We make glazing equipment and sell it through dealers to contractors and hire fleets. They need a battery-powered vacuum glass lifter, steered by one person on foot, that takes heavy panes from a rack and sets them in façades and roofs.

1. Carry 800 kg with the pane close in, and at least 350 kg at full reach.
2. Raise upright and roof panes to 5 m, measured at the middle of the grip.
3. Pick panes up standing or lying flat, turn them full circle in their own plane, and face them at least 80 degrees left or right.
4. Handle panes from 900 x 1,000 mm upward.
5. For final placing, move the pane at 15 mm/s or less anywhere in reach, and correct it at least 40 mm sideways without driving.
6. Without a pane, pass an opening 1,350 mm wide and 2,200 mm high. Folded length at most 3,200 mm.
7. Weigh no more than 2,000 kg ready for work.
8. Travel at 3.5 km/h or more, climb short 5 % ramps with 800 kg, and work at full reach on slabs up to 2 % out of level.
9. Run on 24 V, which our dealers already service. One charge covers a shift of 15 panes, each lifted to full height and carried 50 m. Recharge overnight from a 230 V site socket.
10. Meet EN 13155 for building sites: with one vacuum circuit lost, the rest still holds twice the load. No single slip or electrical fault may release a pane. After a power failure the pane stays held and can be lowered.
11. Work outdoors in rain and building dust. Dealers must be able to replace wearing parts with ordinary workshop tools.
12. We expect to sell 150 a year.

**Design reasoning**

**Reaching 5 m from a machine that passes a 2.2 m opening**

1. **A telescopic boom on a fixed column.** A two-section mast for 5 m would stand at least 2.5 m folded, and it could not reach forward over a sill. The boom pivots 1,484 mm up and lifts from -20 to 60 degrees.

2. **Two stages of 850 mm.** A single stage would need a 1,700 mm stroke, longer than the whole 1,555 mm outer tube. The S355 tubes are 180 x 150, 150 x 120 and 120 x 90 mm, all with 6 mm walls.
   - In straight lifting the inner tube is worst off with 600 kg and only the second stage out. It bends with about 12.6 kN m on a section modulus of 74,200 mm³, which gives 170 MPa.
   - Right out, the bearing pads of the first stage are 565 mm apart. About 18.5 kN m, taken about the upper one, puts 33 kN on the lower one.

3. **One lift cylinder of 80 mm bore.** Its lever is 362 mm at -20 degrees, 428 mm level and 312 mm at 60 degrees. The worst case is 600 kg half out at -20 degrees: 24.2 kN m / 0.362 m = 67 kN, or 133 bar against a rating of 180. One 24 V power pack serves all five cylinders. Holding valves keep the boom and head up when power goes, and a knob on the lift cylinder lowers the boom by hand.

**Not tipping over the front axle**

4. **A load chart of 800, 600 and 400 kg.** With the boom level, the glass is 0.71, 1.56 and 2.41 m ahead of the axle, so the moments are 569, 937 and 964 kg m. Legs reaching forward would save ballast but would foul the wall or rack. I use eight steel slabs instead: 556 kg centred 1.6 m behind the axle gives about 890 kg m. Chassis and batteries supply the rest. I estimate that 264 kg stays on the rear wheel at full reach.

5. **Folding legs for side tipping.** Three points of support give little width for a pane held high or swung to the side. Fully spread, the outer legs put their castors 1,196 mm from the centreline, against 522 mm for the outer tyres.

**Holding glass that may hang upright**

6. **Eight cups of 280 mm.** Each seals on 266 mm. At -72 kPa it pulls 4.0 kN, so at a friction of 0.5 eight hold 16.0 kN, 2.04 times 800 kg. Six would hold only 1.5 times. Four larger cups, set wide enough to support a large pane, would not fit the smallest one, whereas the inner four of these span 780 x 904 mm. Each cup has a shut-off valve for panes that don't cover it. It floats 8 mm on springs and rocks to meet the glass.

7. **Two vacuum circuits feeding alternate cups.** Each has its own pump, reservoir, check valve, gauge and fuse. The grip valves latch, so they stay set without power. Release takes two buttons about 490 mm apart, one switching the coil's plus and the other its minus.

**Turning the pane**

8. **Tilt through a rocker and two links.** The load needs 800 kg x 9.81 x 0.428 m = 3.4 kN m, plus 0.3 for the frame. A cylinder working straight on the knuckle's 120 mm crank would have a lever of only 41 mm at the ends of a 140 degree range, or 2.7 kN m. The linkage keeps at least 75 mm: 66.8 kN x 0.075 m = 5.0 kN m.

9. **Swing and rotation by hand.** The yoke swings 90 degrees each way on a 40 mm kingpin and is pinned every 45 degrees. The frame turns endlessly on a crossed roller ring, locked every 30 degrees. A rotary union takes both vacuum circuits through the ring.

**Walking it in and nudging it home**

10. **A sliding front axle.** Two 50 mm bars in bronze bushes let the chassis shift 50 mm each way. Steering to and fro would need room that a façade seldom gives.

11. **One driven, steered rear wheel.** At 420 degrees/s its 300 mm tyre runs at 1.1 m/s. A 5 % ramp with 2 % rolling drag needs 2,595 kg x 9.81 x 0.07 x 0.15 m = 267 N m. The drive gives 400 N m at peak but 145 continuously, so ramps must be short.

12. **Creep by oil flow.** A proportional regulator goes down to 0.2 l/min, which extends the lift rod at 0.7 mm/s and draws it in at 1 mm/s, as the rod's side holds less oil. The pane then rises at 3.7 mm/s with the boom in and level. Right out at 60 degrees it moves at 9 mm/s in raising and 13 mm/s in lowering. A regulator that stopped at 0.3 l/min would lower it there at 19 mm/s, 4 too fast.

13. **A load limiter.** It weighs by the lift cylinder's pressures and by boom length and angle. Overload stops raising and extending; drawing in always works. It also keeps the boom in on slopes over 1.5 degrees.

14. **Lines that follow the boom.** Hoses rise behind the column, clear of the tiller, into trays on the boom. A drag chain follows the middle tube and coiled vacuum lines follow the inner one.

**Making 150 a year**

- Chassis, lugs, head and yoke: mainly laser-cut S355, welded, with turned bosses. At this volume castings would not repay their patterns. Bearing seats are bored after welding, because welding pulls them out of line.
- Boom and frame: sawn tube, drilled.
- Ballast: plasma-cut 50 mm plate, with tapped holes for eye bolts.
- Covers: 2 mm DC01, bent or rolled to large radii.
- Pins: turned 42CrMo4, hardened and ground. Main bushes: turned phosphor bronze.
- Wear pads: sixteen PA6 blocks, sawn and faced. Shims take up the tubes' tolerance.
- Cup pads: EPDM moulded onto turned aluminium plates. At 1,200 a year they justify a mould.
- Bought: cylinders, hub drive, batteries, power pack, valves, vacuum units, roller ring and limiter.

**Assembly and service**

1. Weld and paint the chassis; press in bushes and wipers.
2. Fit the shift cylinder, guide bars, hubs and wheels.
3. Fit the fork with its drive from below, then the tiller.
4. Push two 30 mm rods through the spines, hoist the slabs onto them one by one and bolt them up. Pin on the legs.
5. Fit vacuum units, lift cylinder, power pack, batteries and decks.
6. Nest the booms with their pads and cylinders; pin them to the column.
7. Fit rocker, knuckle, tilt cylinder and links, then the cup frame on its kingpin.
8. Fit the control boxes, lay lines, test, and screw on the covers.

Mouth pads change with the next stage run out. Tail pads need that stage withdrawn. Circlips and screws hold the pins.

**Check against the brief**

1. Load: to be tested. By calculation the lift, tilt and cups carry 800 kg in and 400 kg right out. The rear wheel load is still to be weighed, and the head's tube, at an estimated 200 MPa with 800 kg swung aside, to be proved.
2. Height: met for a flat roof pane pushed up from below, with the frame's centre at 5.02 m. Missed for one laid from above, as the head can't point straight down with the boom raised. Missed for an upright pane, whose grip centre reaches 4.70 m. Run out, the boom must be 0.30 m / sin 60° = 0.35 m longer, which will cost ballast. Shared equally by the three tubes, that adds only 0.12 m to the folded length. Will roof panes set only from below do for the buyer?
3. Handling: met for standing panes, with 140 degrees of tilt, endless rotation and 90 degrees of swing each way. Panes lying flat can be picked off the floor up to 400 kg, with the boom run out. Missed for a flat pane of 800 kg: the boom must then stay in, and the grip's middle lies less than 0.3 m ahead of the axle, over the front wheels. The cups reach the floor only about 1.5 m ahead, and 800 kg x 1.5 m = 1,200 kg m exceeds the load chart's 964, so it would take more ballast. Can such panes always come standing?
4. Smallest pane: met on the inner four cups.
5. Placing: speed met by calculation. It is highest in lowering with the boom right out and steeply up: 19 mm/s at 0.3 l/min x 0.2 / 0.3 = 13 mm/s, or 14 with the longer boom. Whether the oil regulator holds so small a flow with the oil cold and warm is to be tested. Side shift is met with 50 mm each way, and at full reach it can move the pane as slowly as 15 mm/s x 0.2 / 0.3 = 10 mm/s in its faster direction. The chassis yaws slightly as it shifts.
6. Opening: met. With the frame turned upright and the boom at -15 degrees it is 1,963 mm high, and 1,182 mm wide over the folded legs' castors. Length is 2,870 mm at most, or about 2,990 with the longer boom.
7. Mass: met on paper. The budget is 1,600 kg, but the parts add up to about 1,795 kg. Whether the longer boom, wider cups and added ballast fit in the 205 kg left is still to be worked out.
8. Travel: speed met at 4.0 km/h. Ramp torque is met at peak; wet grip is to be tested. The 2 % slab is within the limiter's 2.6 %. Sloping forward, it takes at most 2,195 kg x 0.02 x 1.48 m / 1.8 m = 36 kg off the estimated 264 on the rear wheel, as the centre of mass lies below the boom's pivot while the boom is level. But the rear wheel has the only brake and is lightly loaded at full reach, so travel is then held to 0.25 m/s.
9. Shift: to be tested. Oil takes 54 Ah (100 s a pane at 130 A), travel 19 Ah (1,500 m at 1.1 m/s and 50 A) and vacuum 24 Ah (two pumps at 3 A for 4 h), 97 of 150 Ah in all. Slow placing adds pump time. The 25 A charger refills the batteries overnight.
10. EN 13155: missed above 400 kg, as one circuit holds 8.0 kN, and above 200 kg on the inner four cups alone. Heavier panes need slings as well on a building site. The cups must seal on 375 mm: 8.0 kN x (375 / 266)² = 15.9 kN, twice 800 kg if a pull test on wet glass bears out the friction of 0.5. The inner four alone would then hold twice 400 kg, and heavier panes on them would still need slings. Wider cups weigh more at the boom's tip, and must close up both ways for the smallest pane. Two-button release is met; holding time without power is to be tested.
11. Weather and service: wipers, seals, drains and vacuum filters are provided; weather resistance is to be tested. Wearing parts come off with hand tools, a hoist and a press.
12. Volume: met with cut, turned and welded parts and one rubber mould.

One more weak spot: nothing senses the legs, so spreading them remains the operator's duty. Switches must tell the limiter that the outer legs are spread and on the floor; until then it must keep the boom in, and below a height still to be worked out.

None of this is in the model that follows yet:

1. Add the leg sensing and wider cups; release waits for both.
2. Stretch the boom, then rework ballast, load chart and mass; release waits for this too.
3. Put both questions to the buyer; release waits for the answers, as a no would change the head or the ballast.

design.py (build123d, millimetres) builds the pieces and their assembly, and ends with product, the parts list, where each made piece names the folder of its shop programs. Its other words: bodies: what moves as one, the first standing still; joins: how the copies of a body hold; joints: a tree, each at 0 in the pose drawn; stops: copies that meet at the end of a range; loops: pins that close a linkage; rolls: how it runs on the floor; springs: their two ends; cables: drawn only; order: each copy with the way it comes from, and how far; show: about six seconds of the product at work; along: threaded on before the wire is fixed; carries: the load of its use; yearly: how many are made in a year; spec: the ratings, loads, sizes and flows of such a product; drives: what moves each axis; tools: tool points with their payload. Part 1 of 5:

FILE: design.py
"""Battery glazing robot: 800 kg, 5 m, eight vacuum cups. x runs to the rear from the front axle."""

import math
from contextlib import contextmanager
from functools import cache

from build123d import *


# ---------------------------------------------------------------- sizes
# Tub
FLOOR_Z, FLOOR_T = 100, 12
BED = FLOOR_Z + FLOOR_T
FRONT, REAR, HALF, SIDE_T, WALL_T = 230, 1400, 322, 8, 12
REAR_FOOT, REAR_TOP = (1297, 140), (REAR, 680)  # the side panel's slanted edge
ARCH_X, ARCH_R, HOOD_Z, HOOD_T, HOOD_HALF = 1060, 1549, 749, 2, 282  # middle of the hood's sheet
BEVEL_W, BEVEL_H, SKIRT_Z, SKIRT_H, HOOD_FRONT = 51, 58, 690.2, 38, 228
BEVEL_PATH = [(REAR - ARCH_X, 0), (-224.6, 0, 2250), (-648.5, -82.9, 1915), (HOOD_FRONT - ARCH_X, -160.1)]
HOOD_SCREW_X, HOOD_SCREW_Z, SLOT_X, SLOT_HALF = (275, 650, 1020, 1360), 666, 1064, 66
HOOD_PLAY = 2  # a side, for the welded tub's width; rubber washers fill it
SKIRT_Y, CLIP_Z = HALF + SIDE_T + HOOD_PLAY, 575
NOSE_HALF, NOSE_PATH = 203, [(225, 449), (90, 449, 3), (-69, 352, 3), (-69, 245)]
NOSE_SCREW_Z, CHEEK_Y, CHEEK_T = (265, 320), 130, 20
# Spine and column
SPINE_Y, SPINE_T, TAIL_X, TAIL_Z = 50, 20, 1955, (345, 510)
PIVOT, ANCHOR = (1675, 1484), (1140, 500)
COLUMN_FRONT, COLUMN_REAR = ((1394, 560), (1549, 1469)), ((1558, 510), (1735, 1395))
BALLAST_BOLTS, BALLAST_X, BALLAST_Z, SLAB_T, SLABS = [(1607, 398), (1922, 398)], 1975, (120, 510), 50, 4
BALLAST_WASHER_T, TIE_D, TIE_L = 10, 30, 530  # a side's 278 kg bend the front rod with 278 N m, 105 MPa, until the bolts are tight
TAIL_TOP_X, LOOP_CLIP = 1575, (1325, 520)  # the drive cable's loop hangs from this clip between the spines
CLIP_REACH, CLIP_T = 30, 2  # from a lined clip's screw to the middle of its loop; its tab
HOSE_AT, BOX_CLIP, CLIP_BORES = (1750, 1240), (195, 100), {-1: 26, 1: 38}  # clips hold the looms out of the tiller's sweep: behind the column, and up and out on each box
SLING_X = (1480, 1800)  # each slab takes two M8 eye bolts for the hoist
# Front axle
TYRE_D, TYRE_W, TRACK, TWIN, WHEEL_PCD = 400, 105, 462, 120, 140
AXLE_Z, BAR_D, BAR_Z, END_Y, END_T, SHIFT, SHIFT_X = TYRE_D / 2, 50, 55, 300, 20, 50, 120  # side shift
GUIDE_D = BAR_D - 0.15  # ground, so that two bars run free in four pressed bushes
GUIDE_L, GUIDE_NIPPLE, WIPER_T = 60, 12, 7  # each guide's grease lies between two wipers
HUB_Y, HUB_L, HUB_BEARINGS = 380, 165, (409, 511)
# Drive and tiller
WHEELBASE, DRIVE_D, DRIVE_PCD, FORK_Y, FORK_Z = 1800, 300, 130, 62, 310
HEAD_TUBE_Z, HEAD_TUBE_L, CUP_SEAT, SEAL_T, TILLER_HUB_Z, TILLER_HUB_H = 333, 209, 27, 8, 534, 75
KEY, KEY_SEAT, KEYWAY, KEY_Z = (12, 8, 45), 5, 3.3, 576  # parallel key DIN 6885 A for a shaft of 40
FORK_CLIP = (-35, 140)  # the drive cable's clip on the fork's leg, from the axle
TILLER_REST = 10  # it rests leaning back, not upright, so that the boom's heel clears it by 25 at any lift and steering angle
TILLER_HINGE, TILLER_L, TILLER_TAIL, TILLER_RANGE = (65, 745), 560, 38, 70
TILLER_W, TILLER_WALL, TILLER_HOLE, BRACKET_T, STOP_D = 50, 4, 22, 8, 16
FORK_GRIP = TILLER_W + 1 + 2 * BRACKET_T
GAS_LOW, GAS_HIGH = (22, -55), (0, 170)  # from the hinge, across and along the tiller at rest
# Legs: two a side in one fork, each for 300 kg
LEG, LEG_WALL, LEG_L, LEG_TAIL, ROOT_L, LOCK_R, LOCK_HOLE = 50, 5, 760, 48, 85, 60, 12.5
INNER_LEG, OUTER_LEG = (378, 370, 5), (405, 482, 5)  # hinge x and y, angle folded
INNER_SPREAD, OUTER_SPREADS = 40, (45, 80, 110)  # where the legs can be pinned
LEG_FORK_X, LEG_FORK_Y, LEG_FORK_Z, LEG_FORK_T, HANDWHEEL_Z, CASTOR_Z = (320, 490), 569, 118, 12, 285, 10
LEG_GRIP = LEG + 1 + 2 * LEG_FORK_T
DOUBLER = (350, 125, 15)  # inside the side panel, behind the fork
# Boom, from its pivot: x along it to the rear, z across
BOOM_ANGLE, LIFT_RANGE, BOOM_V, BOOM_WALL, STROKE = -1.5, (-20, 60), 158, 6, 850
OUTER, MIDDLE, INNER = (150, 180, -1425, 130), (120, 150, -1545, 100), (90, 120, -1635, 0)  # wide, deep, front, tail
PAD_T, SHIM_T, PAD_PITCH, PAD_SET = 7.7, 1, 36, 40  # pads are faced and shims picked to leave 0.3 a side on the tubes at hand
KEEPER, KEPT_SET = (18, 90, 6), 55  # steel bars before and behind the pads that bear the load take their drag
PAD, WIDE_PAD, SIDE_PAD = (70, 90), (70, 120), (120, 60)  # top and bottom pads reach the webs
KEEPER_X, KEEPER_Y = (PAD[0] + KEEPER[0]) / 2 + 0.3, 30
KEEPER_SCREWS = [(a * KEEPER_X, b * KEEPER_Y) for a in (-1, 1) for b in (-1, 1)]
COLLAR_SCREWS = [(a * PAD_PITCH / 2, b * PAD_PITCH) for a in (-1, 1) for b in (-1, 1)]
MOUTH_ASIDE = -8  # so that a driver passes the second cylinder
PAD_PLATE = (-1326, 180, 112, 6)  # middle, length, height, thickness
SIDE_PAD_SCREWS = [(x, z) for x in (-46, 0, 46) for z in (-20, 20)]
PLATE_SCREWS = [(x, z) for x in (-76, 0, 76) for z in (-42, 0, 42) if x or z]
LIFT_PIN, LUG_Y, LUG_T, CAP_SCREW, PIN_FLAT, PIN_END = (-433, -28), 48, 15, 42, 16, 14
FLANGE_T, RING_T = 3.2, 1.5  # bushes' flanges, and shim rings picked to leave 0.3 a side in forks as wide as their tubes came
PIN_SHOULDER = OUTER[0] / 2 + LUG_T - RING_T
SENSOR_W, SENSOR_PCD = 60, 104  # the length and angle sensor reaches into the boom's heel
STRAP_X, STRAP, EYE_PLATE = (-950, -720), (25, 126, 4), (240, 120, 6)
TRAY_X, TRAY_Z, TRAY_W, TRAY_H, LASHING_X = (-1180, -220), 85, 85, 100, -1310
TRAY_SCREWS = [(-700, 32), *[(x, z) for x in (-1160, -240) for z in (20, 55)]]  # the upper ones sit lower, as the inner wall must clear the punch
RAM_V, RAM_Y, RAM_PIN_X, MOUNT_X, MOUNT_T, COLLAR_L, COLLAR_T = 292, 32, -400, -1470, 20, 110, 12
CHAIN_Y, CHAIN_V, TRAY_BLOCK_X, CHEEK_BLOCK, BLOCK_HOLES = 130, 312, -1120, (-1830, 140), [(-28, 0), (28, 0)]  # hose blocks
EAR_Y = 154  # the frame, swung to the side, passes at 172
FLANGE_SCREWS = [(a, b) for a in (-22, 22) for b in (-34, 34)]
# Head
TILT_PIN, ROCKER_PIN, LINK_PIN, KNUCKLE_PIN = (-1958, 99), (-1740, 131), (-1698, 402), (-1976, 218)  # rocker and link pins set for a lever of 75 or more at every tilt
TRUNNION, HEAD_RAM_PIN, HEAD_T, TILT_ANGLE, TILT_RANGE = (-1521, 400), (-1564, RAM_V), 12, 7.5, (-100, 40)
HEAD_BACK, HEAD_FLOOR_X, HEAD_FLOOR_Z, HEAD_WEB_T = MIDDLE[2] - 5, -1830, 68, 10  # four plates box the cheeks in: 200 MPa in the tube behind them with 800 kg swung aside
KNUCKLE_TAIL = ((-58, -100), (42, -42))
LEVER_Y, LEVER_T, LINK_Y, LINK_T, TRUNNION_SCREW = 27.5, 10, 15, 12, 27  # the link pins' ends pass between the cheeks
HEAD_BOSS_L = 80  # fills the head, with its bushes' flanges and shims
SWING_X, YOKE_Z, YOKE_T, YOKE_L, GUSSET_Y = -150, 36, 12, 115, 52
KING_D, KING_SEAT, KING_X, KING_H = 40, 44, (-34, 86), 67  # the block fills the knuckle's neck
QUADRANT_R, SWING_LOCK_R, SWING_PEG_R, PEG_L, INDEX_HOLE, PLUNGER_BOSS_L = 82, 64, 92, 21, 16.5, 26
QUADRANT_T = 10  # flush with the block, so that the yoke bears on the bushes' flanges alone; the rotary union passes between the two
RING_INNER_PCD, RING_OUTER_PCD, RING_SINK, INDEX_R, INDEX_ANGLE = 112, 187, 8.6, 130, 30  # crossed roller ring 90 x 210 x 25
CENTRE_T, RING_X, HUB_T = 15, 13, 15
FIXTURE_HOLES = [(-140, -100), (140, 100)]  # hold the centre plate on the mill
RING_SEATS, SPACER_SEAT = [(210.2, CENTRE_T - RING_X), (160, CENTRE_T - RING_X + 1)], (138, 1)  # across and deep, milled after welding
# Frame, from the rear face of its tubes
FRAME_X, TUBE, TUBE_WALL, RAIL_Z, BAR_HALF = -322, 60, 3, 150, 450
OUTER_BAR_Y, INNER_BAR_Y, RUNG_Y, SLEEVE, SLEEVE_L = 750, 250, (190, 500), 70, 80
SLEEVE_WALL, SLEEVE_BOLT, CARRIER_W, CARRIER_T = 4, 22, 53.4, 15
CUP_D, CUP_Z, CUP_PORT, CUP_FLOAT, CUP_SCREW, CARRIER_BOLT, CARRIER_X = 280, 312, 55, 8, 22, 65, 27
CUP_WASHER_T, CUP_GUIDE, DRAIN = 2.5, 17.5, 12  # the guides' play on shoulders of 16 lets a cup rock 5 degrees to meet the pane
CUP_T, CUP_FLANGE, CUP_DEEP, SCREEN_D = 26, (256, 6), 38, 16  # the plate's flange lies inside the rubber and backs it out to the lip
VALVE_OUTLET, STUB_ANGLE, STUB_L = 16, 20, 80  # from each cup's valve to its elbow
SCALLOP_R, SCALLOP_DEEP, MANIFOLD_Z = 75, 38, 62
# Boxes
BOX_X, BOX_W, BOX_D, BOX_Z, BOX_H, BOX_T = 1542, 275, 198, 760, 285, 2
BOX_SCREWS = [(x, z) for x in (-42, 42) for z in (40, 240)]
BOARD, BOARD_Z = (200, 120), 140
BOARD_HOLES = [(x, y) for x in (-95, 0, 95) for y in (-55, 55)]
LID_SCREW_Z, PANEL_HOLE, LID_FRAME_W = (20, 142, 265), 22.3, 22
JOYSTICKS = [(65, 110), (-55, 110)]  # x to the right, seen from the column
LEFT_RELEASE = (-95, 160)  # 490 from the right one, so that it takes two hands
RIGHT_PANEL = {"stop": (-85, 62), "key": (0, 60), "meter": (45, 60), "buzzer": (90, 60), "release": (-95, 150),
               "speed": (-40, 150), "gauge 1": (25, 145), "gauge 2": (90, 145), "grip": (-28, 103), "shift": (20, 98)}
BOX_FLOOR_HOLE, RECEIVER_AT, LOOM_HOLE, LOOM_UP, FRONT_HOLE_UP, WALL_DEVICE = (0, 110), (80, 150), 80, 480, 218, (470, 85)
FILTERS = [(-97, 168), (-47, 168)]  # under the right box, where their bowls can be seen and drained
BAY_Y, BATTERY_X, BATTERY, HOLD_SPAN = 196, 1010, (485, 175, 240), 515
DECK_X, DECK_Z, DECK_T, DECK_SCREW_X, DECK_SCREW_Z = (960, 1280), 400, 3, (1114, 1199), 437
DECK_PLAY = 1.6  # a side; washers are picked to fill it
PACK_X, PACK_FEET = 490, [(x, y) for x in (50, 190) for y in (-90, 90)]
PUMP_X, PUMP_FEET = (300, 405), [(0, -92), (0, 92)]
EARTH_AT, VENTS = (670, 288), [(1150, 0), *[(458, y) for y in (-240, -150, 150, 240)]]
CHARGER_X, CHARGER_FEET = 600, [(x, y) for x in (-115, 115) for y in (-50, 50)]
TANK_X, TANK_FEET = (450, 860), [(-188, 0), (188, 0)]
VALVE_X, VALVE_FEET = 1115, [(x, y) for x in (-130, 130) for y in (-25, 25)]
CONTROLLER_X, CONTROLLER_FEET = 1175, [(x, y) for x in (-80, 80) for y in (-55, 55)]
CONTACTOR_AT, FUSE_AT, SMALL_FEET = (1020, -50), (1020, 50), [(-42, 0), (42, 0)]
# The driver board's relays K1 to K3 lie in series, K3 next to the supply: the terminal that holds each in, and the coils that it is the last to feed
INTERLOCKS = [("LOAD_OK", ["RAISE", "TELE1_OUT", "TELE2_OUT"]), ("VACUUM_OK", ["TILT_UP", "TILT_DOWN"]), ("STABLE_OK", ["LOWER"])]

X, Y, Z = Vector(1, 0, 0), Vector(0, 1, 0), Vector(0, 0, 1)
SIDES = (-1, 1)
PITCH = {3: 0.5, 4: 0.7, 5: 0.8, 6: 1, 8: 1.25, 10: 1.5, 12: 1.75, 14: 2, 16: 2, 20: 2.5}
G14 = (13.16, 1.337)  # G1/4 pipe thread: diameter, pitch
S355, S235, DC01, ALLOY = "structural steel S355", "mild steel S235", "steel DC01", "alloy steel 42CrMo4"
WHITE, BLACK, ZINC = "white paint", "black paint", "zinc steel"
pieces = {}


# ---------------------------------------------------------------- sketches and features
def title(function):
    return function.__name__[5:].replace("_", " ").capitalize()


def made(material, finish, **words):
    """Lists a piece that the shop makes."""
    def listed(function):
        pieces[title(function)] = {"folder": function.__name__[5:], "material": material, "finish": finish, **words}
        return cache(function)
    return listed


def standard(name):
    """Lists a standard part."""
    def listed(function):
        pieces[title(function)] = {"bought": name, "finish": ZINC}
        return cache(function)
    return listed


def bought(name, finish, grams, threads=(), material="steel"):
    """Lists a unit that is bought."""
    def listed(function):
        pieces[title(function)] = {"bought": name, "material": material, "finish": finish, "grams": grams, "threads": list(threads)}
        return cache(function)
    return listed


def thread(d, start, end, male=False, pitch=None):
    return {"male": male, "d": d, "pitch": pitch or PITCH[d], "from": list(start), "to": list(end)}


def polar(r, angle):
    return r * math.cos(math.radians(angle)), r * math.sin(math.radians(angle))


def ring(pcd, count, first=0):
    return [polar(pcd / 2, first + 360 * k / count) for k in range(count)]


def turned_by(point, angle):
    (c, s), (x, y) = polar(1, angle), point
    return x * c - y * s, x * s + y * c


def less(a, b):
    return a[0] - b[0], a[1] - b[1]


def at(point, z=Z, x=None):
    """A place whose z axis points along z."""
    z = Vector(z).normalized()
    return Location(Plane(origin=Vector(point), z_dir=z, x_dir=x or (Y if abs(z.X) > 0.9 else X - z * z.X)))


def outline(corners):
    """A face inside corners (x, y), or (x, y, radius) where they are rounded."""
    spots, runs = [Vector(*c[:2]) for c in corners], []
    for k, corner in enumerate(corners):
        here = spots[k]
        if len(corner) < 3 or not corner[2]:
            runs.append([here])
            continue
        a, b = (spots[k - 1] - here).normalized(), (spots[(k + 1) % len(spots)] - here).normalized()
        half, r = math.acos(a.dot(b)) / 2, corner[2]
        runs.append([here + a * (r / math.tan(half)), here + (a + b).normalized() * (r / math.sin(half) - r), here + b * (r / math.tan(half))])
    edges = []
    for run, following in zip(runs, runs[1:] + runs[:1]):
        if len(run) == 3:
            edges.append(Edge.make_three_point_arc(*run))
        if (following[0] - run[-1]).length > 1e-5:
            edges.append(Edge.make_line(run[-1], following[0]))
    face = Face(Wire(edges))
    return face if face.normal_at().Z > 0 else -face


def oblong(x0, x1, y0, y1, r=0):
    return outline([(x0, y0, r), (x1, y0, r), (x1, y1, r), (x0, y1, r)])


def centred(w, h, r=0):
    return oblong(-w / 2, w / 2, -h / 2, h / 2, r)


def disc(d):
    return Face(Wire.make_circle(d / 2))


def hexagon(flats):
    return outline(ring(flats / math.cos(math.pi / 6), 6))


def around(circles):
    """Corners of an outline that runs anticlockwise round circles (x, y, r); a negative r lies outside it."""
    def tangent(a, b):
        return math.atan2(b[1] - a[1], b[0] - a[0]) - math.acos((a[2] - b[2]) / math.dist(a[:2], b[:2]))
    corners = []
    for k, c in enumerate(circles):
        a, b = tangent(circles[k - 1], c), tangent(c, circles[(k + 1) % len(circles)])
        turn = (b - a) % (2 * math.pi) if c[2] > 0 else -((a - b) % (2 * math.pi))
        steps = 2 if abs(turn) > 2.2 else 1
        for n in range(steps):
            way, far = a + turn * (n + 0.5) / steps, c[2] / math.cos(turn / steps / 2)
            corners.append((c[0] + far * math.cos(way), c[1] + far * math.sin(way), abs(c[2])))
    return corners


def folded(path, t):
    """The section, in XZ, of a sheet whose middle follows path (x, z, inner radius)."""
    spots, left, right = [Vector(*p[:2]) for p in path], [], []
    for k, here in enumerate(spots):
        a = (here - spots[k - 1] if k else spots[1] - here).normalized()
        b = (spots[k + 1] - here).normalized() if k < len(spots) - 1 else a
        out = Z.cross(a + b) * (t / 2 / (1 + a.dot(b)))
        r, turns_left = (path[k][2] if len(path[k]) > 2 else 0), a.cross(b).Z > 0
        left.append(((here + out).X, (here + out).Y, r and r + t * (not turns_left)))
        right.append(((here - out).X, (here - out).Y, r and r + t * turns_left))
    return Plane.XZ * outline(left + right[::-1])


def box_section(w, h, wall):
    return Face(centred(w, h, 2 * wall).outer_wire(), [centred(w - 2 * wall, h - 2 * wall, wall).outer_wire()])


def lathe(profile, place=Location(), mode=Mode.ADD):
    """Revolves (radius, z) about the z axis of place."""
    revolve(place * (Plane.XZ * outline(profile)), Axis(place.position, Plane(place).z_dir), mode=mode)


def stepped(*steps, edge=0.5):
    """The profile of a solid shaft from steps (d, z0, z1), with chamfered ends."""
    points = [p for d, z0, z1 in steps for p in ((d / 2, z0), (d / 2, z1))]
    (r0, z0), (r1, z1) = points[0], points[-1]
    return [(0, z0), (r0 - edge, z0), (r0, z0 + edge), *points[1:-1], (r1, z1 - edge), (r1 - edge, z1), (0, z1)]


def sleeve(d, bore, length, edge=0.5):
    """The profile of a ring with chamfered edges."""
    r, b = d / 2, bore / 2
    return [(b + edge, 0), (r - edge, 0), (r, edge), (r, length - edge), (r - edge, length), (b + edge, length), (b, length - edge), (b, edge)]


def holes(d, points, way=Z, depth=None):
    """Holes in the face that looks along way; without a depth they go through all."""
    way = Vector(way)
    start, length = (way * 0, depth) if depth else (way * 400, 800)
    add([Solid.make_cylinder(d / 2, length, Plane(Vector(*p) + start, z_dir=-way)) for p in points], mode=Mode.SUBTRACT)


def tapped(d, points, way, depth):
    """Blind threads, drilled two pitches deeper."""
    holes(d, points, way, depth)
    holes(round(d - PITCH[d], 1), points, way, depth + 2 * PITCH[d])


def keeper(d, angle=0):
    """Where the M5 screw stands that keeps a pin from turning"""
    return polar(d / 2 + 6, angle)


def pad(face, z0, z1, place=Location(), mode=Mode.ADD):
    """Extrudes a face from z0 to z1 of place."""
    extrude(place * Pos(0, 0, z0) * face, z1 - z0, dir=Plane(place).z_dir, mode=mode)


def drop(x):
    """How far the hood's arch lies under its crown at x."""
    return ARCH_R - math.sqrt(ARCH_R**2 - max(ARCH_X - x, 0) ** 2)


def arch(x, crown):
    """Corners that run forward along the hood's arch as far as x."""
    return [(ARCH_X - ARCH_R * math.tan(math.asin((ARCH_X - x) / ARCH_R) / 2), crown, ARCH_R), (x, crown - drop(x))]


def rear_edge(z):
    return REAR_FOOT[0] + (z - REAR_FOOT[1]) * (REAR_TOP[0] - REAR_FOOT[0]) / (REAR_TOP[1] - REAR_FOOT[1])


def shifted(points, x, y=0):
    return [(a + x, b + y) for a, b in points]


HOOD_SCREWS = [(x, round(HOOD_SCREW_Z - drop(x))) for x in HOOD_SCREW_X]
PAD_SCREWS, SENSOR_SCREWS = ring(PAD_PITCH, 2), ring(SENSOR_PCD, 2)
DECK_SCREWS = [(x, DECK_SCREW_Z) for x in DECK_SCREW_X]
HOOD_PATH = [(REAR, HOOD_Z), (*arch(HOOD_FRONT, HOOD_Z)[0][:2], ARCH_R - HOOD_T / 2), arch(HOOD_FRONT, HOOD_Z)[1]]
CLIP_SCREWS = [(x, CLIP_Z) for x in DECK_SCREW_X]
DECK_HALF = (HALF - SPINE_Y - SPINE_T - DECK_T) / 2 - DECK_PLAY
DECK_PATH = [(-DECK_HALF, 55), (-DECK_HALF, DECK_T / 2, 4), (DECK_HALF, DECK_T / 2, 4), (DECK_HALF, 55)]
BOX_PATH = [(1 - BOX_W / 2, BOX_D), (1 - BOX_W / 2, 1, 2), (BOX_W / 2 - 1, 1, 2), (BOX_W / 2 - 1, BOX_D)]
COVER_PATH = [(rear_edge(BALLAST_Z[1]) + 5, BALLAST_Z[1] + HOOD_T / 2), (BALLAST_X + HOOD_T / 2, BALLAST_Z[1] + HOOD_T / 2, 2), (BALLAST_X + HOOD_T / 2, 300)]
COVER_SCREWS = [(x, s * SLAB_T / 2) for x, s in zip(SLING_X, SIDES)]
COLUMN_LEAN = math.degrees(math.atan2(*less(*COLUMN_REAR[::-1])))
HOSE_EAR = shifted([turned_by(p, -COLUMN_LEAN) for p in ((-CLIP_REACH, 0), (-15, -16), (-15, 16))], *HOSE_AT)  # the clip's screw, and the ear's two corners
TRAY_PATH = [(1, 68), (1, 1, 2), (TRAY_W - 1, 1, 2), (TRAY_W - 1, TRAY_H)]


# ---------------------------------------------------------------- chassis
@made(S355, WHITE)
def make_floor():
    with BuildPart() as floor:
        pad(oblong(FRONT, REAR - 5, -HALF, HALF), 0, FLOOR_T)
        holes(10, shifted(PACK_FEET, PACK_X, -BAY_Y))
        holes(8, [(BATTERY_X + a * HOLD_SPAN / 2, s * BAY_Y) for a in SIDES for s in SIDES])
        holes(6, [p for x in PUMP_X for p in shifted(PUMP_FEET, x, BAY_Y)] + shifted(CHARGER_FEET, CHARGER_X, BAY_Y))
        holes(6, [EARTH_AT] + [p for x in TANK_X for p in shifted(TANK_FEET, x)])
        holes(20, VENTS)  # air comes in here and leaves by the hood's slot; rain runs out
        holes(30, [(x, 0) for x in TANK_X])  # the reservoirs' drain plugs
    return floor.part


def side_panel(screws):
    with BuildPart() as panel:
        pad(outline([(FRONT, FLOOR_Z), (REAR - 5, FLOOR_Z), (REAR - 5, BED), (rear_edge(BED), BED, 4), REAR_TOP, *arch(FRONT, REAR_TOP[1])]), 0, SIDE_T)
        holes(6, HOOD_SCREWS)
        holes(9, screws)
    return panel.part


@made(S355, WHITE)
def make_side_panel():
    return side_panel(DECK_SCREWS)


@made(S355, WHITE)
def make_right_side_panel():
    return side_panel(DECK_SCREWS + CLIP_SCREWS)


@made(S355, WHITE)
def make_spine():
    low, high = TAIL_Z
    stop = [(WHEELBASE - 38, low), (WHEELBASE - 38, low - 12), (WHEELBASE - 8, low - 12), (WHEELBASE - 8, low)]  # steering stop
    (x0, z0), lean = COLUMN_REAR[0], math.tan(math.radians(COLUMN_LEAN))
    roots = [(x0 + lean * (z - z0), z, 10) for z in (HOSE_EAR[1][1] - 12, HOSE_EAR[2][1] + 22)]
    ear = [roots[0], *[(*p, 10) for p in HOSE_EAR[1:]], roots[1]]  # for the loom's clip
    with BuildPart() as spine:
        pad(outline([(FRONT + WALL_T, BED), (1500, BED, 20), (1600, low, 40), *stop, (TAIL_X, low), (TAIL_X, high), (*COLUMN_REAR[0], 10),
                     *ear, COLUMN_REAR[1], (PIVOT[0] + 60, PIVOT[1] + 115, 60), COLUMN_FRONT[1], (*COLUMN_FRONT[0], 10),
                     (1080, 560, 80), (800, 280, 120), (FRONT + WALL_T, 280)]), 0, SPINE_T)
        holes(80.4, [PIVOT])
        holes(60.4, [ANCHOR])
        holes(TIE_D + 0.6, BALLAST_BOLTS)
        holes(6.6, [LOOP_CLIP])
        holes(6, HOSE_EAR[:1])
        holes(8, DECK_SCREWS + shifted(BOX_SCREWS, BOX_X, BOX_Z))
    return spine.part


@made(S355, WHITE)
def make_column_plate():
    with BuildPart() as plate:
        pad(oblong(0, 880, -SPINE_Y, SPINE_Y), 0, SIDE_T)
    return plate.part


@made(S355, WHITE)
def make_tail_plate():
    with BuildPart() as plate:
        pad(centred(2 * SPINE_Y, TAIL_Z[1] - TAIL_Z[0]), 0, WALL_T)
    return plate.part


@made(S235, WHITE)
def make_tail_top():
    half = SPINE_Y + SPINE_T / 2
    with BuildPart() as plate:
        pad(oblong(TAIL_TOP_X, TAIL_X, -half, half), 0, HOOD_T)
        holes(2 * SPINE_Y + 1, [(WHEELBASE, 0)])
    return plate.part


@made(S355, WHITE)
def make_front_wall():
    with BuildPart() as wall:
        pad(oblong(-HALF, HALF, 0, 310), 0, WALL_T)
        holes(LOOM_HOLE, [(0, FRONT_HOLE_UP)])  # hoses to the shift cylinder
    return wall.part


@made(S355, WHITE)
def make_rear_wall():
    half = (HALF - SPINE_Y - SPINE_T) / 2
    with BuildPart() as wall:
        pad(oblong(0, 570, -half, half), 0, SIDE_T)
        holes(LOOM_HOLE, [(LOOM_UP, 0)])  # looms to the boxes and the drive
        holes(PANEL_HOLE, [WALL_DEVICE])  # mains inlet on the left, isolator on the right
    return wall.part


@made(S355, WHITE)
def make_nose_cheek():
    front = NOSE_PATH[-1][0] + 1
    with BuildPart() as cheek:
        pad(outline([(FRONT, BED), (40, 88, 60), (front, 88, 40), (front, 340, 5), (150, 385, 40), (FRONT, 385)]), 0, CHEEK_T)
        holes(75.4, [(0, AXLE_Z + s * BAR_Z) for s in SIDES])
        holes(52, [(SHIFT_X, AXLE_Z)])
        holes(8, shifted(FLANGE_SCREWS, SHIFT_X, AXLE_Z))
        tapped(6, [(front, z, CHEEK_T / 2) for z in NOSE_SCREW_Z], -X, 14)
    return cheek.part


@made(S355, WHITE)
def make_guide_housing():
    with BuildPart() as housing:
        lathe(sleeve(75, 60, GUIDE_L))
        holes(6, [(40, 0, GUIDE_NIPPLE)], X, 15)
    return housing.part


@made(S355, WHITE)
def make_pivot_tube():
    with BuildPart() as tube:
        lathe(sleeve(80, 60, 2 * (SPINE_Y + SPINE_T)))
    return tube.part


@made(S355, WHITE)
def make_ram_boss():
    with BuildPart() as boss:
        lathe(sleeve(60, 35, 56))
        tapped(5, [(*keeper(35), 56)], Z, 10)
    return boss.part


@made(S355, WHITE)
def make_head_tube():
    end = [(30, CUP_SEAT), (34, CUP_SEAT), (34, SEAL_T + 0.5), (34.5, SEAL_T), (36, SEAL_T), (36, 0.5), (36.5, 0), (49, 0), (50, 1)]
    with BuildPart() as tube:  # each end seats a bearing 32008 and a seal 55 x 72
        lathe(end + [(r, HEAD_TUBE_L - z) for r, z in end[::-1]])
    return tube.part


def on_leg(leg, point):
    """Where a point of a folded leg lies; x to the rear, y outward."""
    return shifted([turned_by(point, leg[2])], *leg[:2])[0]


# One bar stops the outer leg both folded and spread; the inner leg folds on a second, and the slant of its tail meets a third
STOP_OFF, TAIL_TIP = (LEG + STOP_D) / 2, (5 - LEG_TAIL, LEG / 2 - 5, 5)
TAIL_FACING = math.degrees(math.atan2(TAIL_TIP[1], TAIL_TIP[0]) + math.acos((LEG / 2 - TAIL_TIP[2]) / math.hypot(*TAIL_TIP[:2])))
LEG_STOPS = [on_leg(INNER_LEG, (75, -STOP_OFF)), on_leg(OUTER_LEG, (-STOP_OFF * math.tan(math.radians(OUTER_SPREADS[-1] - OUTER_LEG[2]) / 2), STOP_OFF)),
             on_leg((*INNER_LEG[:2], INNER_SPREAD + TAIL_FACING), (STOP_OFF, -30))]
LOCK_HOLES = [shifted([polar(LOCK_R, a)], *leg[:2])[0] for leg, spread in ((INNER_LEG, [INNER_SPREAD]), (OUTER_LEG, OUTER_SPREADS)) for a in (leg[2], *spread)]


@made(S355, WHITE)
def make_leg_fork_plate():
    (front, rear), inner = LEG_FORK_X, HALF + SIDE_T
    with BuildPart() as plate:
        pad(outline([(front, inner), (rear, inner), (rear, LEG_FORK_Y, 30), (front, LEG_FORK_Y, 50)]), 0, LEG_FORK_T)
        holes(25, [leg[:2] for leg in (INNER_LEG, OUTER_LEG)])
        holes(5, [on_leg(leg, keeper(25)) for leg in (INNER_LEG, OUTER_LEG)])
        holes(LOCK_HOLE, LOCK_HOLES)
        holes(STOP_D + 0.3, LEG_STOPS)
    return plate.part


@made(S355, WHITE)
def make_doubler():
    with BuildPart() as plate:
        pad(oblong(0, DOUBLER[0], 0, DOUBLER[1]), 0, DOUBLER[2])
    return plate.part


def round_bar(length):
    with BuildPart() as bar:
        pad(disc(STOP_D), 0, length)
    return bar.part


@made(S355, WHITE)
def make_leg_stop():
    return round_bar(LEG_GRIP)


@made(S355, WHITE)
def make_leg_root():
    half = LEG / 2
    tail = around([TAIL_TIP, (0, 0, half), (ROOT_L, 0, half)])[:-2]
    with BuildPart() as block:  # solid, for the hinge pin and the lock pin; its tail meets the stop
        pad(outline([*tail, (ROOT_L, -half), (ROOT_L, half)]), 0, LEG)
        holes(25, [(0, 0)])
        holes(LOCK_HOLE, [(LOCK_R, 0)])
    return block.part


@made(S355, WHITE)
def make_leg():
    with BuildPart() as tube:
        pad(box_section(LEG, LEG, LEG_WALL), ROOT_L, LEG_L - LEG / 2, at((0, 0, 0), X))
    return tube.part


@made(S235, WHITE, threads=[thread(20, (0, 0, LEG / 2), (0, 0, -LEG / 2))])
def make_leg_nut():
    with BuildPart() as nut:
        pad(centred(LEG, LEG), -LEG / 2, LEG / 2)
        holes(20, [(0, 0)])
    return nut.part


def slab(under):
    low, high = BALLAST_Z
    with BuildPart() as plate:
        pad(outline([(rear_edge(low) + 3, low, 5), (1548, low, 8), (1585, 195, 20), (1628, under, 70), (BALLAST_X, under, 5), (BALLAST_X, high, 5),
                     (rear_edge(high) + 3, high, 5)]), 0, SLAB_T)
        holes(TIE_D + 1, BALLAST_BOLTS)
        tapped(8, [(x, high, SLAB_T / 2) for x in SLING_X], Y, 16)
    return plate.part


@made(S235, BLACK)
def make_ballast_slab():
    return slab(297)


@made(S235, BLACK)
def make_inner_ballast_slab():
    return slab(TAIL_Z[0])  # cut higher to clear the fork


@made("steel C45", ZINC)
def make_ballast_rod():
    with BuildPart() as bar:  # runs through both spines and all eight slabs
        pad(disc(TIE_D), -TIE_L / 2, TIE_L / 2)
        for s in SIDES:
            tapped(16, [(0, 0, s * TIE_L / 2)], s * Z, 36)
    return bar.part


@made(S235, ZINC)
def make_ballast_washer():
    with BuildPart() as washer:
        pad(disc(60), 0, BALLAST_WASHER_T)
        holes(17, [(0, 0)])
    return washer.part


@made(DC01, BLACK)
def make_ballast_cover():
    with BuildPart() as cover:
        extrude(folded(COVER_PATH, HOOD_T), SLABS * SLAB_T / 2 - 0.5, both=True)
        holes(9, [(x, y, BALLAST_Z[1] + 5) for x, y in COVER_SCREWS], Z, 10)
    return cover.part


# ---------------------------------------------------------------- hood and nose
@made(DC01, BLACK)
def make_hood_top():
    with BuildPart() as top:
        extrude(folded(HOOD_PATH, HOOD_T), HOOD_HALF, both=True)
        pad(oblong(SLOT_X, REAR + 100, -SLOT_HALF, SLOT_HALF, SLOT_HALF), 700, 800, mode=Mode.SUBTRACT)
    return top.part


def bevel(side):
    """The strip between top and skirt, rolled to two radii; its edges follow the arch."""
    lean, width = -side * BEVEL_H / BEVEL_W, side * math.hypot(BEVEL_W, BEVEL_H)
    (x0, z0), *bends, (x1, z1) = BEVEL_PATH
    edge = [(x0 + 10, z0), *[(x, z * lean, r * 0.88) for x, z, r in bends], (x1 - 12, (z1 - 5) * lean)]
    with BuildPart() as strip:
        extrude(folded(BEVEL_PATH, HOOD_T), 400, both=True)
        pad(outline(edge + [(p[0], p[1] + width, *p[2:]) for p in edge[::-1]]), -200, 20, mode=Mode.INTERSECT)
    return strip.part


@made(DC01, BLACK)
def make_left_hood_bevel():
    return bevel(-1)


@made(DC01, BLACK)
def make_right_hood_bevel():
    return bevel(1)


@made(DC01, BLACK)
def make_hood_skirt():
    low, front = SKIRT_Z - SKIRT_H, HOOD_FRONT - 0.6
    with BuildPart() as skirt:
        pad(outline([(REAR, low), (REAR, SKIRT_Z), *arch(front, SKIRT_Z), *arch(front, low)[::-1]]), 0, HOOD_T)
        holes(6.6, HOOD_SCREWS)
    return skirt.part


def hood_end(inner):
    """One half of the hood's section, from its crown."""
    out, low = SKIRT_Y + HOOD_T, SKIRT_Z - HOOD_Z
    return [(inner, low - SKIRT_H), (out, low - SKIRT_H), (out, low + 2), (HOOD_HALF + 1.5, 0.8), (inner, 0.8)]


@made(DC01, BLACK)
def make_hood_front():
    half = hood_end(0)[1:4]
    with BuildPart() as plate:
        pad(outline(half + [(-y, z) for y, z in half[::-1]]), 0, HOOD_T)
    return plate.part


@made(DC01, BLACK)
def make_hood_back():
    with BuildPart() as plate:
        pad(outline(hood_end(SLOT_HALF + 8)), 0, HOOD_T)
    return plate.part


@made(DC01, BLACK)
def make_nose_cover():
    with BuildPart() as cover:
        extrude(folded(NOSE_PATH, HOOD_T), NOSE_HALF, both=True)
        holes(6.6, [(NOSE_PATH[-1][0] - 5, s * (CHEEK_Y + CHEEK_T / 2), z) for s in SIDES for z in NOSE_SCREW_Z], -X, 10)
    return cover.part


@made(DC01, BLACK)
def make_nose_side():
    (x0, z0), (x1, _, _), (x2, z2, _), (_, low) = NOSE_PATH
    notch = [(-32, low), (-32, 292, 28), (32, 292, 28), (32, low)]  # for the upper guide bar
    with BuildPart() as side:
        pad(outline([(x0, z0 + 1), (x1 - 0.3, z0 + 1, 5), (x2 - 1, z2 + 0.6, 5), (x2 - 1, low), *notch, (x0, low)]), 0, HOOD_T)
    return side.part


# ---------------------------------------------------------------- pins and bushes
# DIN 471: groove, thickness, height of the lugs, width of the ring, plier holes, gap
CLIPS = {20: (19, 1.2, 4, 2.6, 2, 3.6), 25: (23.9, 1.2, 4.4, 3, 2, 4.2), 30: (28.6, 1.5, 5, 3.5, 2, 4.2), 35: (33, 1.5, 5.6, 3.9, 2.5, 5),
         40: (37.5, 1.75, 6, 4.4, 2.5, 5)}


GREASE_DEEP = 52


def grease_way(d, top, side=1):
    """An M6 thread for the nipple in the end at side x top, and the drilled way to the bushes."""
    way = [(0, 0), (3, 0), (3, 8), (2.5, 8), (2.5, GREASE_DEEP + 4), (0, GREASE_DEEP + 5.5)]
    lathe([(r, side * (top - deep)) for r, deep in way], mode=Mode.SUBTRACT)
    holes(3, [(d / 2, 0, side * (top - GREASE_DEEP))], X, d / 2)


def pin(d, grip, head_t, greased=False):
    """A headed pin with a groove for its circlip; z = 0 under the head."""
    groove, t = CLIPS[d][:2]
    seat = -grip - 0.3
    with BuildPart() as shaft:
        lathe(stepped((d - 0.05, seat - t - 2.6, seat - t - 0.1), (groove, seat - t - 0.1, seat), (d - 0.05, seat, 0), (d + 25, 0, head_t), edge=0.6))
        with Locations((*keeper(d), head_t)):
            CounterSinkHole(2.75, 5.6, counter_sink_angle=90)
        if greased:
            grease_way(d, head_t)
    return shaft.part


RAM_GRIP, HEAD_GRIP = 153, INNER[0] + 2 * HEAD_T
LEVER_GRIP, YOKE_GRIP = 2 * (LEVER_Y + LEVER_T), 2 * (YOKE_Z + YOKE_T)
PINS = {"Ram pin": (35, RAM_GRIP, 5), "Head pin": (30, HEAD_GRIP + RING_T, 5, True), "Kingpin": (KING_D, YOKE_GRIP, 5), "Link pin": (25, LEVER_GRIP, 4),
        "Anchor pin": (20, HEAD_GRIP + RING_T, 5), "Lug pin": (20, 46, 4), "Hinge pin": (20, FORK_GRIP, 4), "Leg pin": (25, LEG_GRIP, 4)}


@made(ALLOY, ZINC)
def make_ram_pin():
    return pin(*PINS["Ram pin"])


@made(ALLOY, ZINC)
def make_head_pin():
    return pin(*PINS["Head pin"])


@made(ALLOY, "chrome")
def make_kingpin():
    return pin(*PINS["Kingpin"])


@made(ALLOY, WHITE)
def make_link_pin():
    return pin(*PINS["Link pin"])


@made(ALLOY, ZINC)
def make_anchor_pin():
    return pin(*PINS["Anchor pin"])


@made(ALLOY, ZINC)
def make_lug_pin():
    return pin(*PINS["Lug pin"])


@made(ALLOY, ZINC)
def make_hinge_pin():
    return pin(*PINS["Hinge pin"])


@made(ALLOY, ZINC)
def make_leg_pin():
    return pin(*PINS["Leg pin"])


@made(ALLOY, ZINC)
def make_boom_pin():
    half, end = PIN_SHOULDER, OUTER[0] / 2 + LUG_T + PIN_END
    with BuildPart() as shaft:  # the caps hold it by its flats, so that it turns in the bushes only
        lathe(stepped((39.8, -end, -half), (49.95, -half, half), (39.8, half, end), edge=2))
        for s in SIDES:
            pad(oblong(PIN_FLAT, 25, -25, 25), *sorted((s * half, s * end)), mode=Mode.SUBTRACT)
            grease_way(50, end, s)  # one for each bush
    return shaft.part


@made(S235, WHITE)
def make_pin_cap():
    with BuildPart() as cap:
        pad(disc(110), 0, 10)
        pad(disc(40.2) & oblong(-25, PIN_FLAT + 0.3, -25, 25), 0, 10, mode=Mode.SUBTRACT)
        holes(9, ring(2 * CAP_SCREW, 2))
    return cap.part


def bush(bore, d, length, flange, flange_t, groove=None, wiper=0):
    """A flanged bush, 0.1 tight in an H7 seat, which closes its bore by 0.06; z = 0 under the flange. groove: z of one for grease; wiper: depth of its seat."""
    b, r, top = bore / 2 + 0.05, d / 2 + 0.05, flange_t - wiper
    seat = [(d / 2 + 0.5, flange_t), (d / 2, flange_t - 0.5), (d / 2, top)] if wiper else []
    channel = [(b, groove + 1.5), (b + 1, groove + 1.5), (b + 1, groove - 1.5), (b, groove - 1.5)] if groove else []
    with BuildPart() as bearing:
        lathe([(b + 0.5, -length), (r - 0.5, -length), (r, 0.8 - length), (r, 0), (flange / 2, 0), (flange / 2, flange_t), *seat, (b + 0.5, top), (b, top - 0.5), *channel, (b, 0.5 - length)])
    return bearing.part


@made("phosphor bronze", "bronze")
def make_large_bush():
    return bush(50, 60, 32, 73, FLANGE_T, groove=OUTER[0] / 2 + LUG_T + PIN_END - GREASE_DEEP - SPINE_Y - SPINE_T)


@made("phosphor bronze", "bronze")
def make_guide_bush():
    return bush(BAR_D, 60, 32, 73, FLANGE_T + WIPER_T, wiper=WIPER_T)


@made("phosphor bronze", "bronze")
def make_small_bush():
    return bush(30, 38, 28, 48, FLANGE_T)


# ---------------------------------------------------------------- front axle
@made("hardened shaft steel", "chrome")
def make_guide_bar():
    half = END_Y + 6
    with BuildPart() as bar:
        pad(disc(GUIDE_D), -half, half)
        for s in SIDES:
            tapped(20, [(0, 0, s * half)], s * Z, 42)
    return bar.part


@made(S355, WHITE)
def make_axle_end():
    with BuildPart() as plate:
        pad(outline(around([(0, BAR_Z, 42), (0, -BAR_Z, 42), (SHIFT_X, 0, 25)])), 0, END_T)
        holes(40.4, [(0, 0)])
        holes(17, [(SHIFT_X, 0)])
        holes(21, [(0, s * BAR_Z) for s in SIDES])
        holes(BAR_D + 0.1, [(0, s * BAR_Z, END_T) for s in SIDES], Z, 6)
    return plate.part


@made(S355, WHITE)
def make_stub_axle():
    inner, outer = HUB_BEARINGS[0] - 19 - END_Y, HUB_BEARINGS[1] + 18 - END_Y
    with BuildPart() as stub:  # seal 50 x 72, two bearings 32008
        lathe(stepped((40, 0, END_T), (60, END_T, inner - 14), (50, inner - 14, inner), (40, inner, outer), edge=1))
        tapped(16, [(0, 0, outer)], Z, 34)
    return stub.part


@made(S355, BLACK)
def make_hub_barrel():
    a, b = (y - HUB_Y for y in HUB_BEARINGS)
    with BuildPart() as hub:
        groove = [(34, HUB_L - 6), (34.6, HUB_L - 6), (34.6, HUB_L - 8.5), (34, HUB_L - 8.5)]  # for the cap's bead
        lathe([(36.5, 0), (44, 0), (45, 1), (45, HUB_L - 2), (43, HUB_L), (34.5, HUB_L), (34, HUB_L - 0.5), *groove,
               (34, b), (30, b), (30, a), (34, a), (34, 8), (36, 8), (36, 0.5)])
    return hub.part


@made(S355, BLACK)
def make_hub_flange():
    with BuildPart() as flange:
        pad(disc(175), 0, 15)
        holes(90.4, [(0, 0)])
        holes(14, ring(WHEEL_PCD, 6))
    return flange.part


@made("aluminium 6061-T6", BLACK)
def make_wheel_spacer():
    with BuildPart() as spacer:  # between the twin wheels
        lathe(sleeve(168, 90.4, TWIN - 6, 1))
        holes(15, ring(WHEEL_PCD, 6))
    return spacer.part


@made(S235, ZINC)
def make_end_washer():
    with BuildPart() as washer:
        pad(disc(50), 0, 6)
        holes(17, [(0, 0)])
    return washer.part


# ---------------------------------------------------------------- fork and tiller
@made(S355, BLACK)
def make_fork_leg():
    high = FORK_Z - DRIVE_D / 2
    with BuildPart() as plate:
        pad(outline([(-82, -82, 82), (82, -82, 82), (82, high), (-82, high)]), 0, 20)
        holes(111, [(0, 0)])
        holes(9, ring(DRIVE_PCD + 4, 8, 22.5))
        holes(6, [FORK_CLIP])
    return plate.part


@made(S355, BLACK)
def make_fork_crown():
    with BuildPart() as plate:
        pad(outline([(-82, -FORK_Y - 20), (82, -FORK_Y - 20), (82, 50, 30), (-82, 50, 30)]), 0, 20)
        holes(45.4, [(0, 0)])
        holes(10, [(60, 0)])  # the steering stop's peg
    return plate.part


@made(S355, BLACK)
def make_steering_shaft():
    seat, top = HEAD_TUBE_Z + SEAL_T - FORK_Z, TILLER_HUB_Z + TILLER_HUB_H - 1 - FORK_Z
    with BuildPart() as shaft:  # two bearings 32008
        lathe(stepped((45, 0, 20), (55, 20, seat), (40, seat, top - TILLER_HUB_H), (39.95, top - TILLER_HUB_H + 1, top), edge=1))
        tapped(16, [(0, 0, top)], Z, 32)
        pad(centred(KEY[0], KEY[2], KEY[0] / 2), 20 - KEY_SEAT, 21, at((0, 0, KEY_Z - FORK_Z), X), Mode.SUBTRACT)
    return shaft.part


@made(S355, BLACK)
def make_tiller_hub():
    top, nose = TILLER_HUB_H, SEAL_T + 3
    with BuildPart() as hub:  # slides on its key, so that the shim under the end washer sets the bearings; the seal runs on its nose
        lathe([(20.5, 0), (26.5, 0), (27.5, 1), (27.5, nose), (39, nose), (40, nose + 1), (40, top), (20.5, top), (20, top - 0.5), (20, 0.5)])
        pad(oblong(0, 20 + KEYWAY, -KEY[0] / 2, KEY[0] / 2), 0, top, mode=Mode.SUBTRACT)
    return hub.part


TILLER_STOP = (-(TILLER_W + STOP_D) / 2, (TILLER_W + STOP_D) / 2 * math.tan(math.radians(TILLER_RANGE / 2)))


@made(S355, BLACK)
def make_tiller_plate():
    x, z = -TILLER_HINGE[0], TILLER_HUB_Z + TILLER_HUB_H - TILLER_HINGE[1]
    with BuildPart() as plate:
        pad(outline([(x - 21, z), (x + 21, z), (32, -70, 15), (32, 47, 25), (-50, 47, 15), (x - 21, -85, 30)]), 0, BRACKET_T)
        holes(20, [(0, 0)])
        holes(5, [keeper(20)])
        holes(STOP_D + 0.3, [turned_by(p, -TILLER_REST) for p in (TILLER_STOP, GAS_LOW)])
    return plate.part


@made(S355, BLACK)
def make_tiller_stop():
    return round_bar(FORK_GRIP)


TILLER_SCREW_Z = (TILLER_L - 45, TILLER_L - 18)


@made(S355, BLACK)
def make_tiller_tube():
    with BuildPart() as tube:
        pad(box_section(TILLER_W, TILLER_W, TILLER_WALL), -TILLER_TAIL, TILLER_L)
        holes(20, [(0, 0, 0)], Y)
        holes(TILLER_HOLE, [(-TILLER_W / 2, 0, 90)], -X, 10)  # control cable
        holes(9, [(TILLER_W / 2, 0, z) for z in TILLER_SCREW_Z], X, 10)
    return tube.part


@made(S235, BLACK)
def make_spring_stud():
    with BuildPart() as stud:
        pad(disc(STOP_D), 0, 25)
        tapped(6, [(0, 0, 25)], Z, 14)
    return stud.part

# ---------------------------------------------------------------- boom
def pad_faces(size):
    """The four faces of a boom tube: the middle of each, from the tube's axis, and its normal."""
    return [(way * (size[k] / 2), way) for k, axis in enumerate((Y, Z)) for way in (-axis, axis)]


def pad_x(size, way, mouth):
    """Where a pad lies along its tube. The load bears on the lower one at the mouth, and on the upper one at the tail."""
    inward = KEPT_SET if way.Z == (-1 if mouth else 1) else PAD_SET
    return size[2] + inward if mouth else size[3] - inward


def wall_holes(d, spot, way, x, points):
    holes(d, [spot + X * (x + a) + way.cross(X) * b for a, b in points], way, BOOM_WALL + 1)


def mouth_holes(size, spot, way, points):
    wall_holes(5.5, spot, way, pad_x(size, way, True), points)
    if way.Z < 0:
        wall_holes(9, spot, way, pad_x(size, way, True), KEEPER_SCREWS)


INSERTS = {"Side": SIDE_PAD_SCREWS, "Collar": COLLAR_SCREWS, "Mouth": PAD_SCREWS, "Wide mouth": shifted(PAD_SCREWS, 0, MOUTH_ASIDE)}


def boom_tube(size):
    pad(box_section(*size[:2], BOOM_WALL), *size[2:], at((0, 0, 0), X))


@made(S355, WHITE)
def make_outer_boom():
    with BuildPart() as boom:
        boom_tube(OUTER)
        for spot, way in pad_faces(OUTER)[2:]:
            mouth_holes(OUTER, spot, way, INSERTS["Wide mouth"])
        for spot, way in pad_faces(OUTER)[:2]:
            holes(5.5, [spot + Vector(PAD_PLATE[0] + x, 0, z) for x, z in SIDE_PAD_SCREWS], way, BOOM_WALL + 1)
            holes(6, [spot + Vector(PAD_PLATE[0] + x, 0, z) for x, z in PLATE_SCREWS], way, BOOM_WALL + 1)
            holes(6, [spot + Vector(x, 0, TRAY_Z + z - BOOM_V) for x, z in TRAY_SCREWS], way, BOOM_WALL + 1)
    return boom.part


@made(S355, BLACK)
def make_middle_boom():
    with BuildPart() as boom:
        boom_tube(MIDDLE)
        for spot, way in pad_faces(MIDDLE):
            mouth_holes(MIDDLE, spot, way, INSERTS["Collar" if way.Y else "Mouth"])
            wall_holes(6, spot, way, pad_x(MIDDLE, way, False), PAD_SCREWS)
    return boom.part


@made(S355, BLACK)
def make_inner_boom():
    with BuildPart() as boom:
        boom_tube(INNER)
        for spot, way in pad_faces(INNER):
            wall_holes(6, spot, way, pad_x(INNER, way, False), PAD_SCREWS)
    return boom.part


@made(S355, WHITE)
def make_boom_end():
    with BuildPart() as plate:
        pad(centred(*OUTER[:2], 2 * BOOM_WALL), 0, BOOM_WALL)
        pad(centred(SENSOR_W + 2, SENSOR_W + 2, 4), 0, BOOM_WALL, mode=Mode.SUBTRACT)
        holes(6, SENSOR_SCREWS)
        holes(10, [(0, 10 + BOOM_WALL - OUTER[1] / 2)])  # drain
    return plate.part


@made(S355, WHITE)
def make_pivot_lug():
    with BuildPart() as lug:
        pad(outline(around([(0, 0, 90), (102, 125, 20), (-195, 125, 20), (-195, 88, 20), (-195, -22, -88)])), 0, LUG_T)
        holes(50, [(0, 0)])
        holes(8, ring(2 * CAP_SCREW, 2))
    return lug.part


LUG_HIGH = BOOM_V - OUTER[1] / 2 - LIFT_PIN[1]
LUG_CORNERS = [(-118, LUG_HIGH), (0, -84, 48), (118, LUG_HIGH)]


@made(S355, WHITE)
def make_lift_lug():
    with BuildPart() as lug:
        pad(outline(LUG_CORNERS), 0, LUG_T)
        holes(60.4, [(0, 0)])
    return lug.part


@made(S355, WHITE)
def make_lift_lug_web():
    with BuildPart() as plate:
        pad(oblong(8, 85, -LUG_Y, LUG_Y), 0, BRACKET_T)
    return plate.part


@made(S355, WHITE)
def make_lifting_eye():
    low = BOOM_V + OUTER[1] / 2 + EYE_PLATE[2] - RAM_V
    with BuildPart() as lug:
        pad(outline([(-58, low), (112, low), (14, 170, 30)]), 0, 10)
        holes(20, [(0, 0)])
        holes(5, [keeper(20)])
        holes(30, [(16, 82)])
    return lug.part


@made(S355, WHITE)
def make_eye_plate():
    with BuildPart() as plate:  # spreads the eyes' pull to the boom's webs
        pad(centred(*EYE_PLATE[:2], 6), 0, EYE_PLATE[2])
    return plate.part


@made(S355, WHITE)
def make_boom_strap():
    with BuildPart() as strap:
        pad(centred(*STRAP[:2]), 0, STRAP[2])
    return strap.part


@made(S355, WHITE)
def make_lashing_eye():
    with BuildPart() as lug:
        pad(outline([(-28, 0), (-22, -45, 19), (22, -45, 19), (28, 0)]), 0, 10)
        holes(22, [(0, -22)])
    return lug.part


@made(S355, WHITE)
def make_mouth_plate():
    with BuildPart() as plate:
        pad(centred(2 * PAD_SET - 10, 110, 6), 0, BOOM_WALL)
        holes(5.5, shifted(PAD_SCREWS, 0, MOUTH_ASIDE))
    return plate.part


@made(S355, WHITE)
def make_lower_mouth_plate():
    with BuildPart() as plate:
        pad(oblong(-KEPT_SET, 100, -60, 60, 6), 0, BOOM_WALL)
        holes(5.5, INSERTS["Wide mouth"])
        holes(9, KEEPER_SCREWS)
    return plate.part


@made(S235, ZINC)
def make_pad_keeper():
    with BuildPart() as bar:  # screwed into the mouth, once the tail pads have passed
        pad(centred(*KEEPER[:2]), 0, KEEPER[2])
        holes(8, [(0, s * KEEPER_Y) for s in SIDES])
    return bar.part


@made(S355, BLACK)
def make_pad_stop():
    with BuildPart() as bar:  # welded on the tail
        pad(centred(*KEEPER[:2]), 0, KEEPER[2])
    return bar.part


@made(S235, WHITE)
def make_pad_plate():
    with BuildPart() as plate:
        pad(centred(*PAD_PLATE[1:3], 6), 0, PAD_PLATE[3])
        holes(5.5, SIDE_PAD_SCREWS)
        holes(6.6, PLATE_SCREWS)
    return plate.part


def fixed_pad(size, inserts):
    with BuildPart() as block:  # screwed from outside into brass inserts
        pad(centred(*size), 0, PAD_T)
        holes(6, inserts)
    return block.part


def tail_pad(size):
    with BuildPart() as block:  # screw heads 1.2 under the sliding face
        pad(centred(*size), 0, PAD_T)
        with Locations(*[(x, y, PAD_T) for x, y in PAD_SCREWS]):
            CounterSinkHole(3.3, 7.92, counter_sink_angle=90)
    return block.part


def shim(size, screws, aside=0):
    with BuildPart() as sheet:
        pad(centred(*size), 0, SHIM_T)
        if aside:  # slotted, to suit both mouth and tail
            for x, y in screws:
                pad(centred(6.6, 6.6 + abs(aside), 3.3), 0, SHIM_T, Pos(x, y + aside / 2), Mode.SUBTRACT)
        else:
            holes(6.6, screws)
    return sheet.part


@made("PA6", "white plastic")
def make_side_pad():
    return fixed_pad(SIDE_PAD, INSERTS["Side"])


@made("PA6", "white plastic")
def make_collar_pad():
    return fixed_pad(PAD, INSERTS["Collar"])


@made("PA6", "white plastic")
def make_mouth_pad():
    return fixed_pad(PAD, INSERTS["Mouth"])


@made("PA6", "white plastic")
def make_wide_mouth_pad():
    return fixed_pad(WIDE_PAD, INSERTS["Wide mouth"])


@made("PA6", "white plastic")
def make_tail_pad():
    return tail_pad(PAD)


@made("PA6", "white plastic")
def make_wide_tail_pad():
    return tail_pad(WIDE_PAD)


@made("stainless steel 304", "steel")
def make_side_shim():
    return shim(SIDE_PAD, SIDE_PAD_SCREWS)


@made("stainless steel 304", "steel")
def make_collar_shim():
    return shim(PAD, COLLAR_SCREWS)


@made("stainless steel 304", "steel")
def make_shim():
    return shim(PAD, PAD_SCREWS)


@made("stainless steel 304", "steel")
def make_wide_shim():
    return shim(WIDE_PAD, PAD_SCREWS, MOUTH_ASIDE)


def collar_plate(width, screws, keepers=()):
    with BuildPart() as plate:
        pad(oblong(0, COLLAR_L, -width / 2, width / 2), 0, COLLAR_T)
        holes(5.5, screws)
        if keepers:
            holes(9, keepers)
    return plate.part


@made(S355, BLACK)
def make_collar_side():
    return collar_plate(MIDDLE[1] + 2 * COLLAR_T, shifted(COLLAR_SCREWS, PAD_SET))


@made(S355, BLACK)
def make_collar_bar():
    return collar_plate(MIDDLE[0], shifted(PAD_SCREWS, PAD_SET))


@made(S355, BLACK)
def make_lower_collar_bar():
    return collar_plate(MIDDLE[0], shifted(PAD_SCREWS, KEPT_SET), shifted(KEEPER_SCREWS, KEPT_SET))


@made(S355, BLACK)
def make_ram_mount():
    low = BOOM_V + MIDDLE[1] / 2 + COLLAR_T - RAM_V
    with BuildPart() as plate:
        pad(outline([(-60, low), (72, low), (72, -20, 10), (EAR_Y, -20, 10), (EAR_Y, 60, 10), (90, 60, 10), (66, 48, 10), (-5, 48, 10), (-60, 20, 20)]), 0, MOUNT_T)
        holes(21, [(-RAM_Y, 0)])
        holes(50, [(RAM_Y, 0)])
        holes(6, shifted([(b, a) for a, b in BLOCK_HOLES], CHAIN_Y, CHAIN_V - RAM_V))
        holes(9, shifted(FLANGE_SCREWS, RAM_Y))
    return plate.part


@made("stainless steel 304", "#b4aca8 paint")
def make_tray():
    middle = sum(TRAY_X) / 2
    with BuildPart() as tray:
        extrude(folded(TRAY_PATH, 2), (TRAY_X[1] - TRAY_X[0]) / 2, both=True)
        holes(6.6, [(-1, x - middle, z) for x, z in TRAY_SCREWS], -X, 5)
        holes(6.6, shifted(BLOCK_HOLES, TRAY_W / 2, middle - TRAY_BLOCK_X))
        holes(12, [(TRAY_W + 1, x - middle, z) for x, z in TRAY_SCREWS], X, 5)
    return tray.part


# ---------------------------------------------------------------- head
TRUNNION_SCREWS = ring(2 * TRUNNION_SCREW, 4)
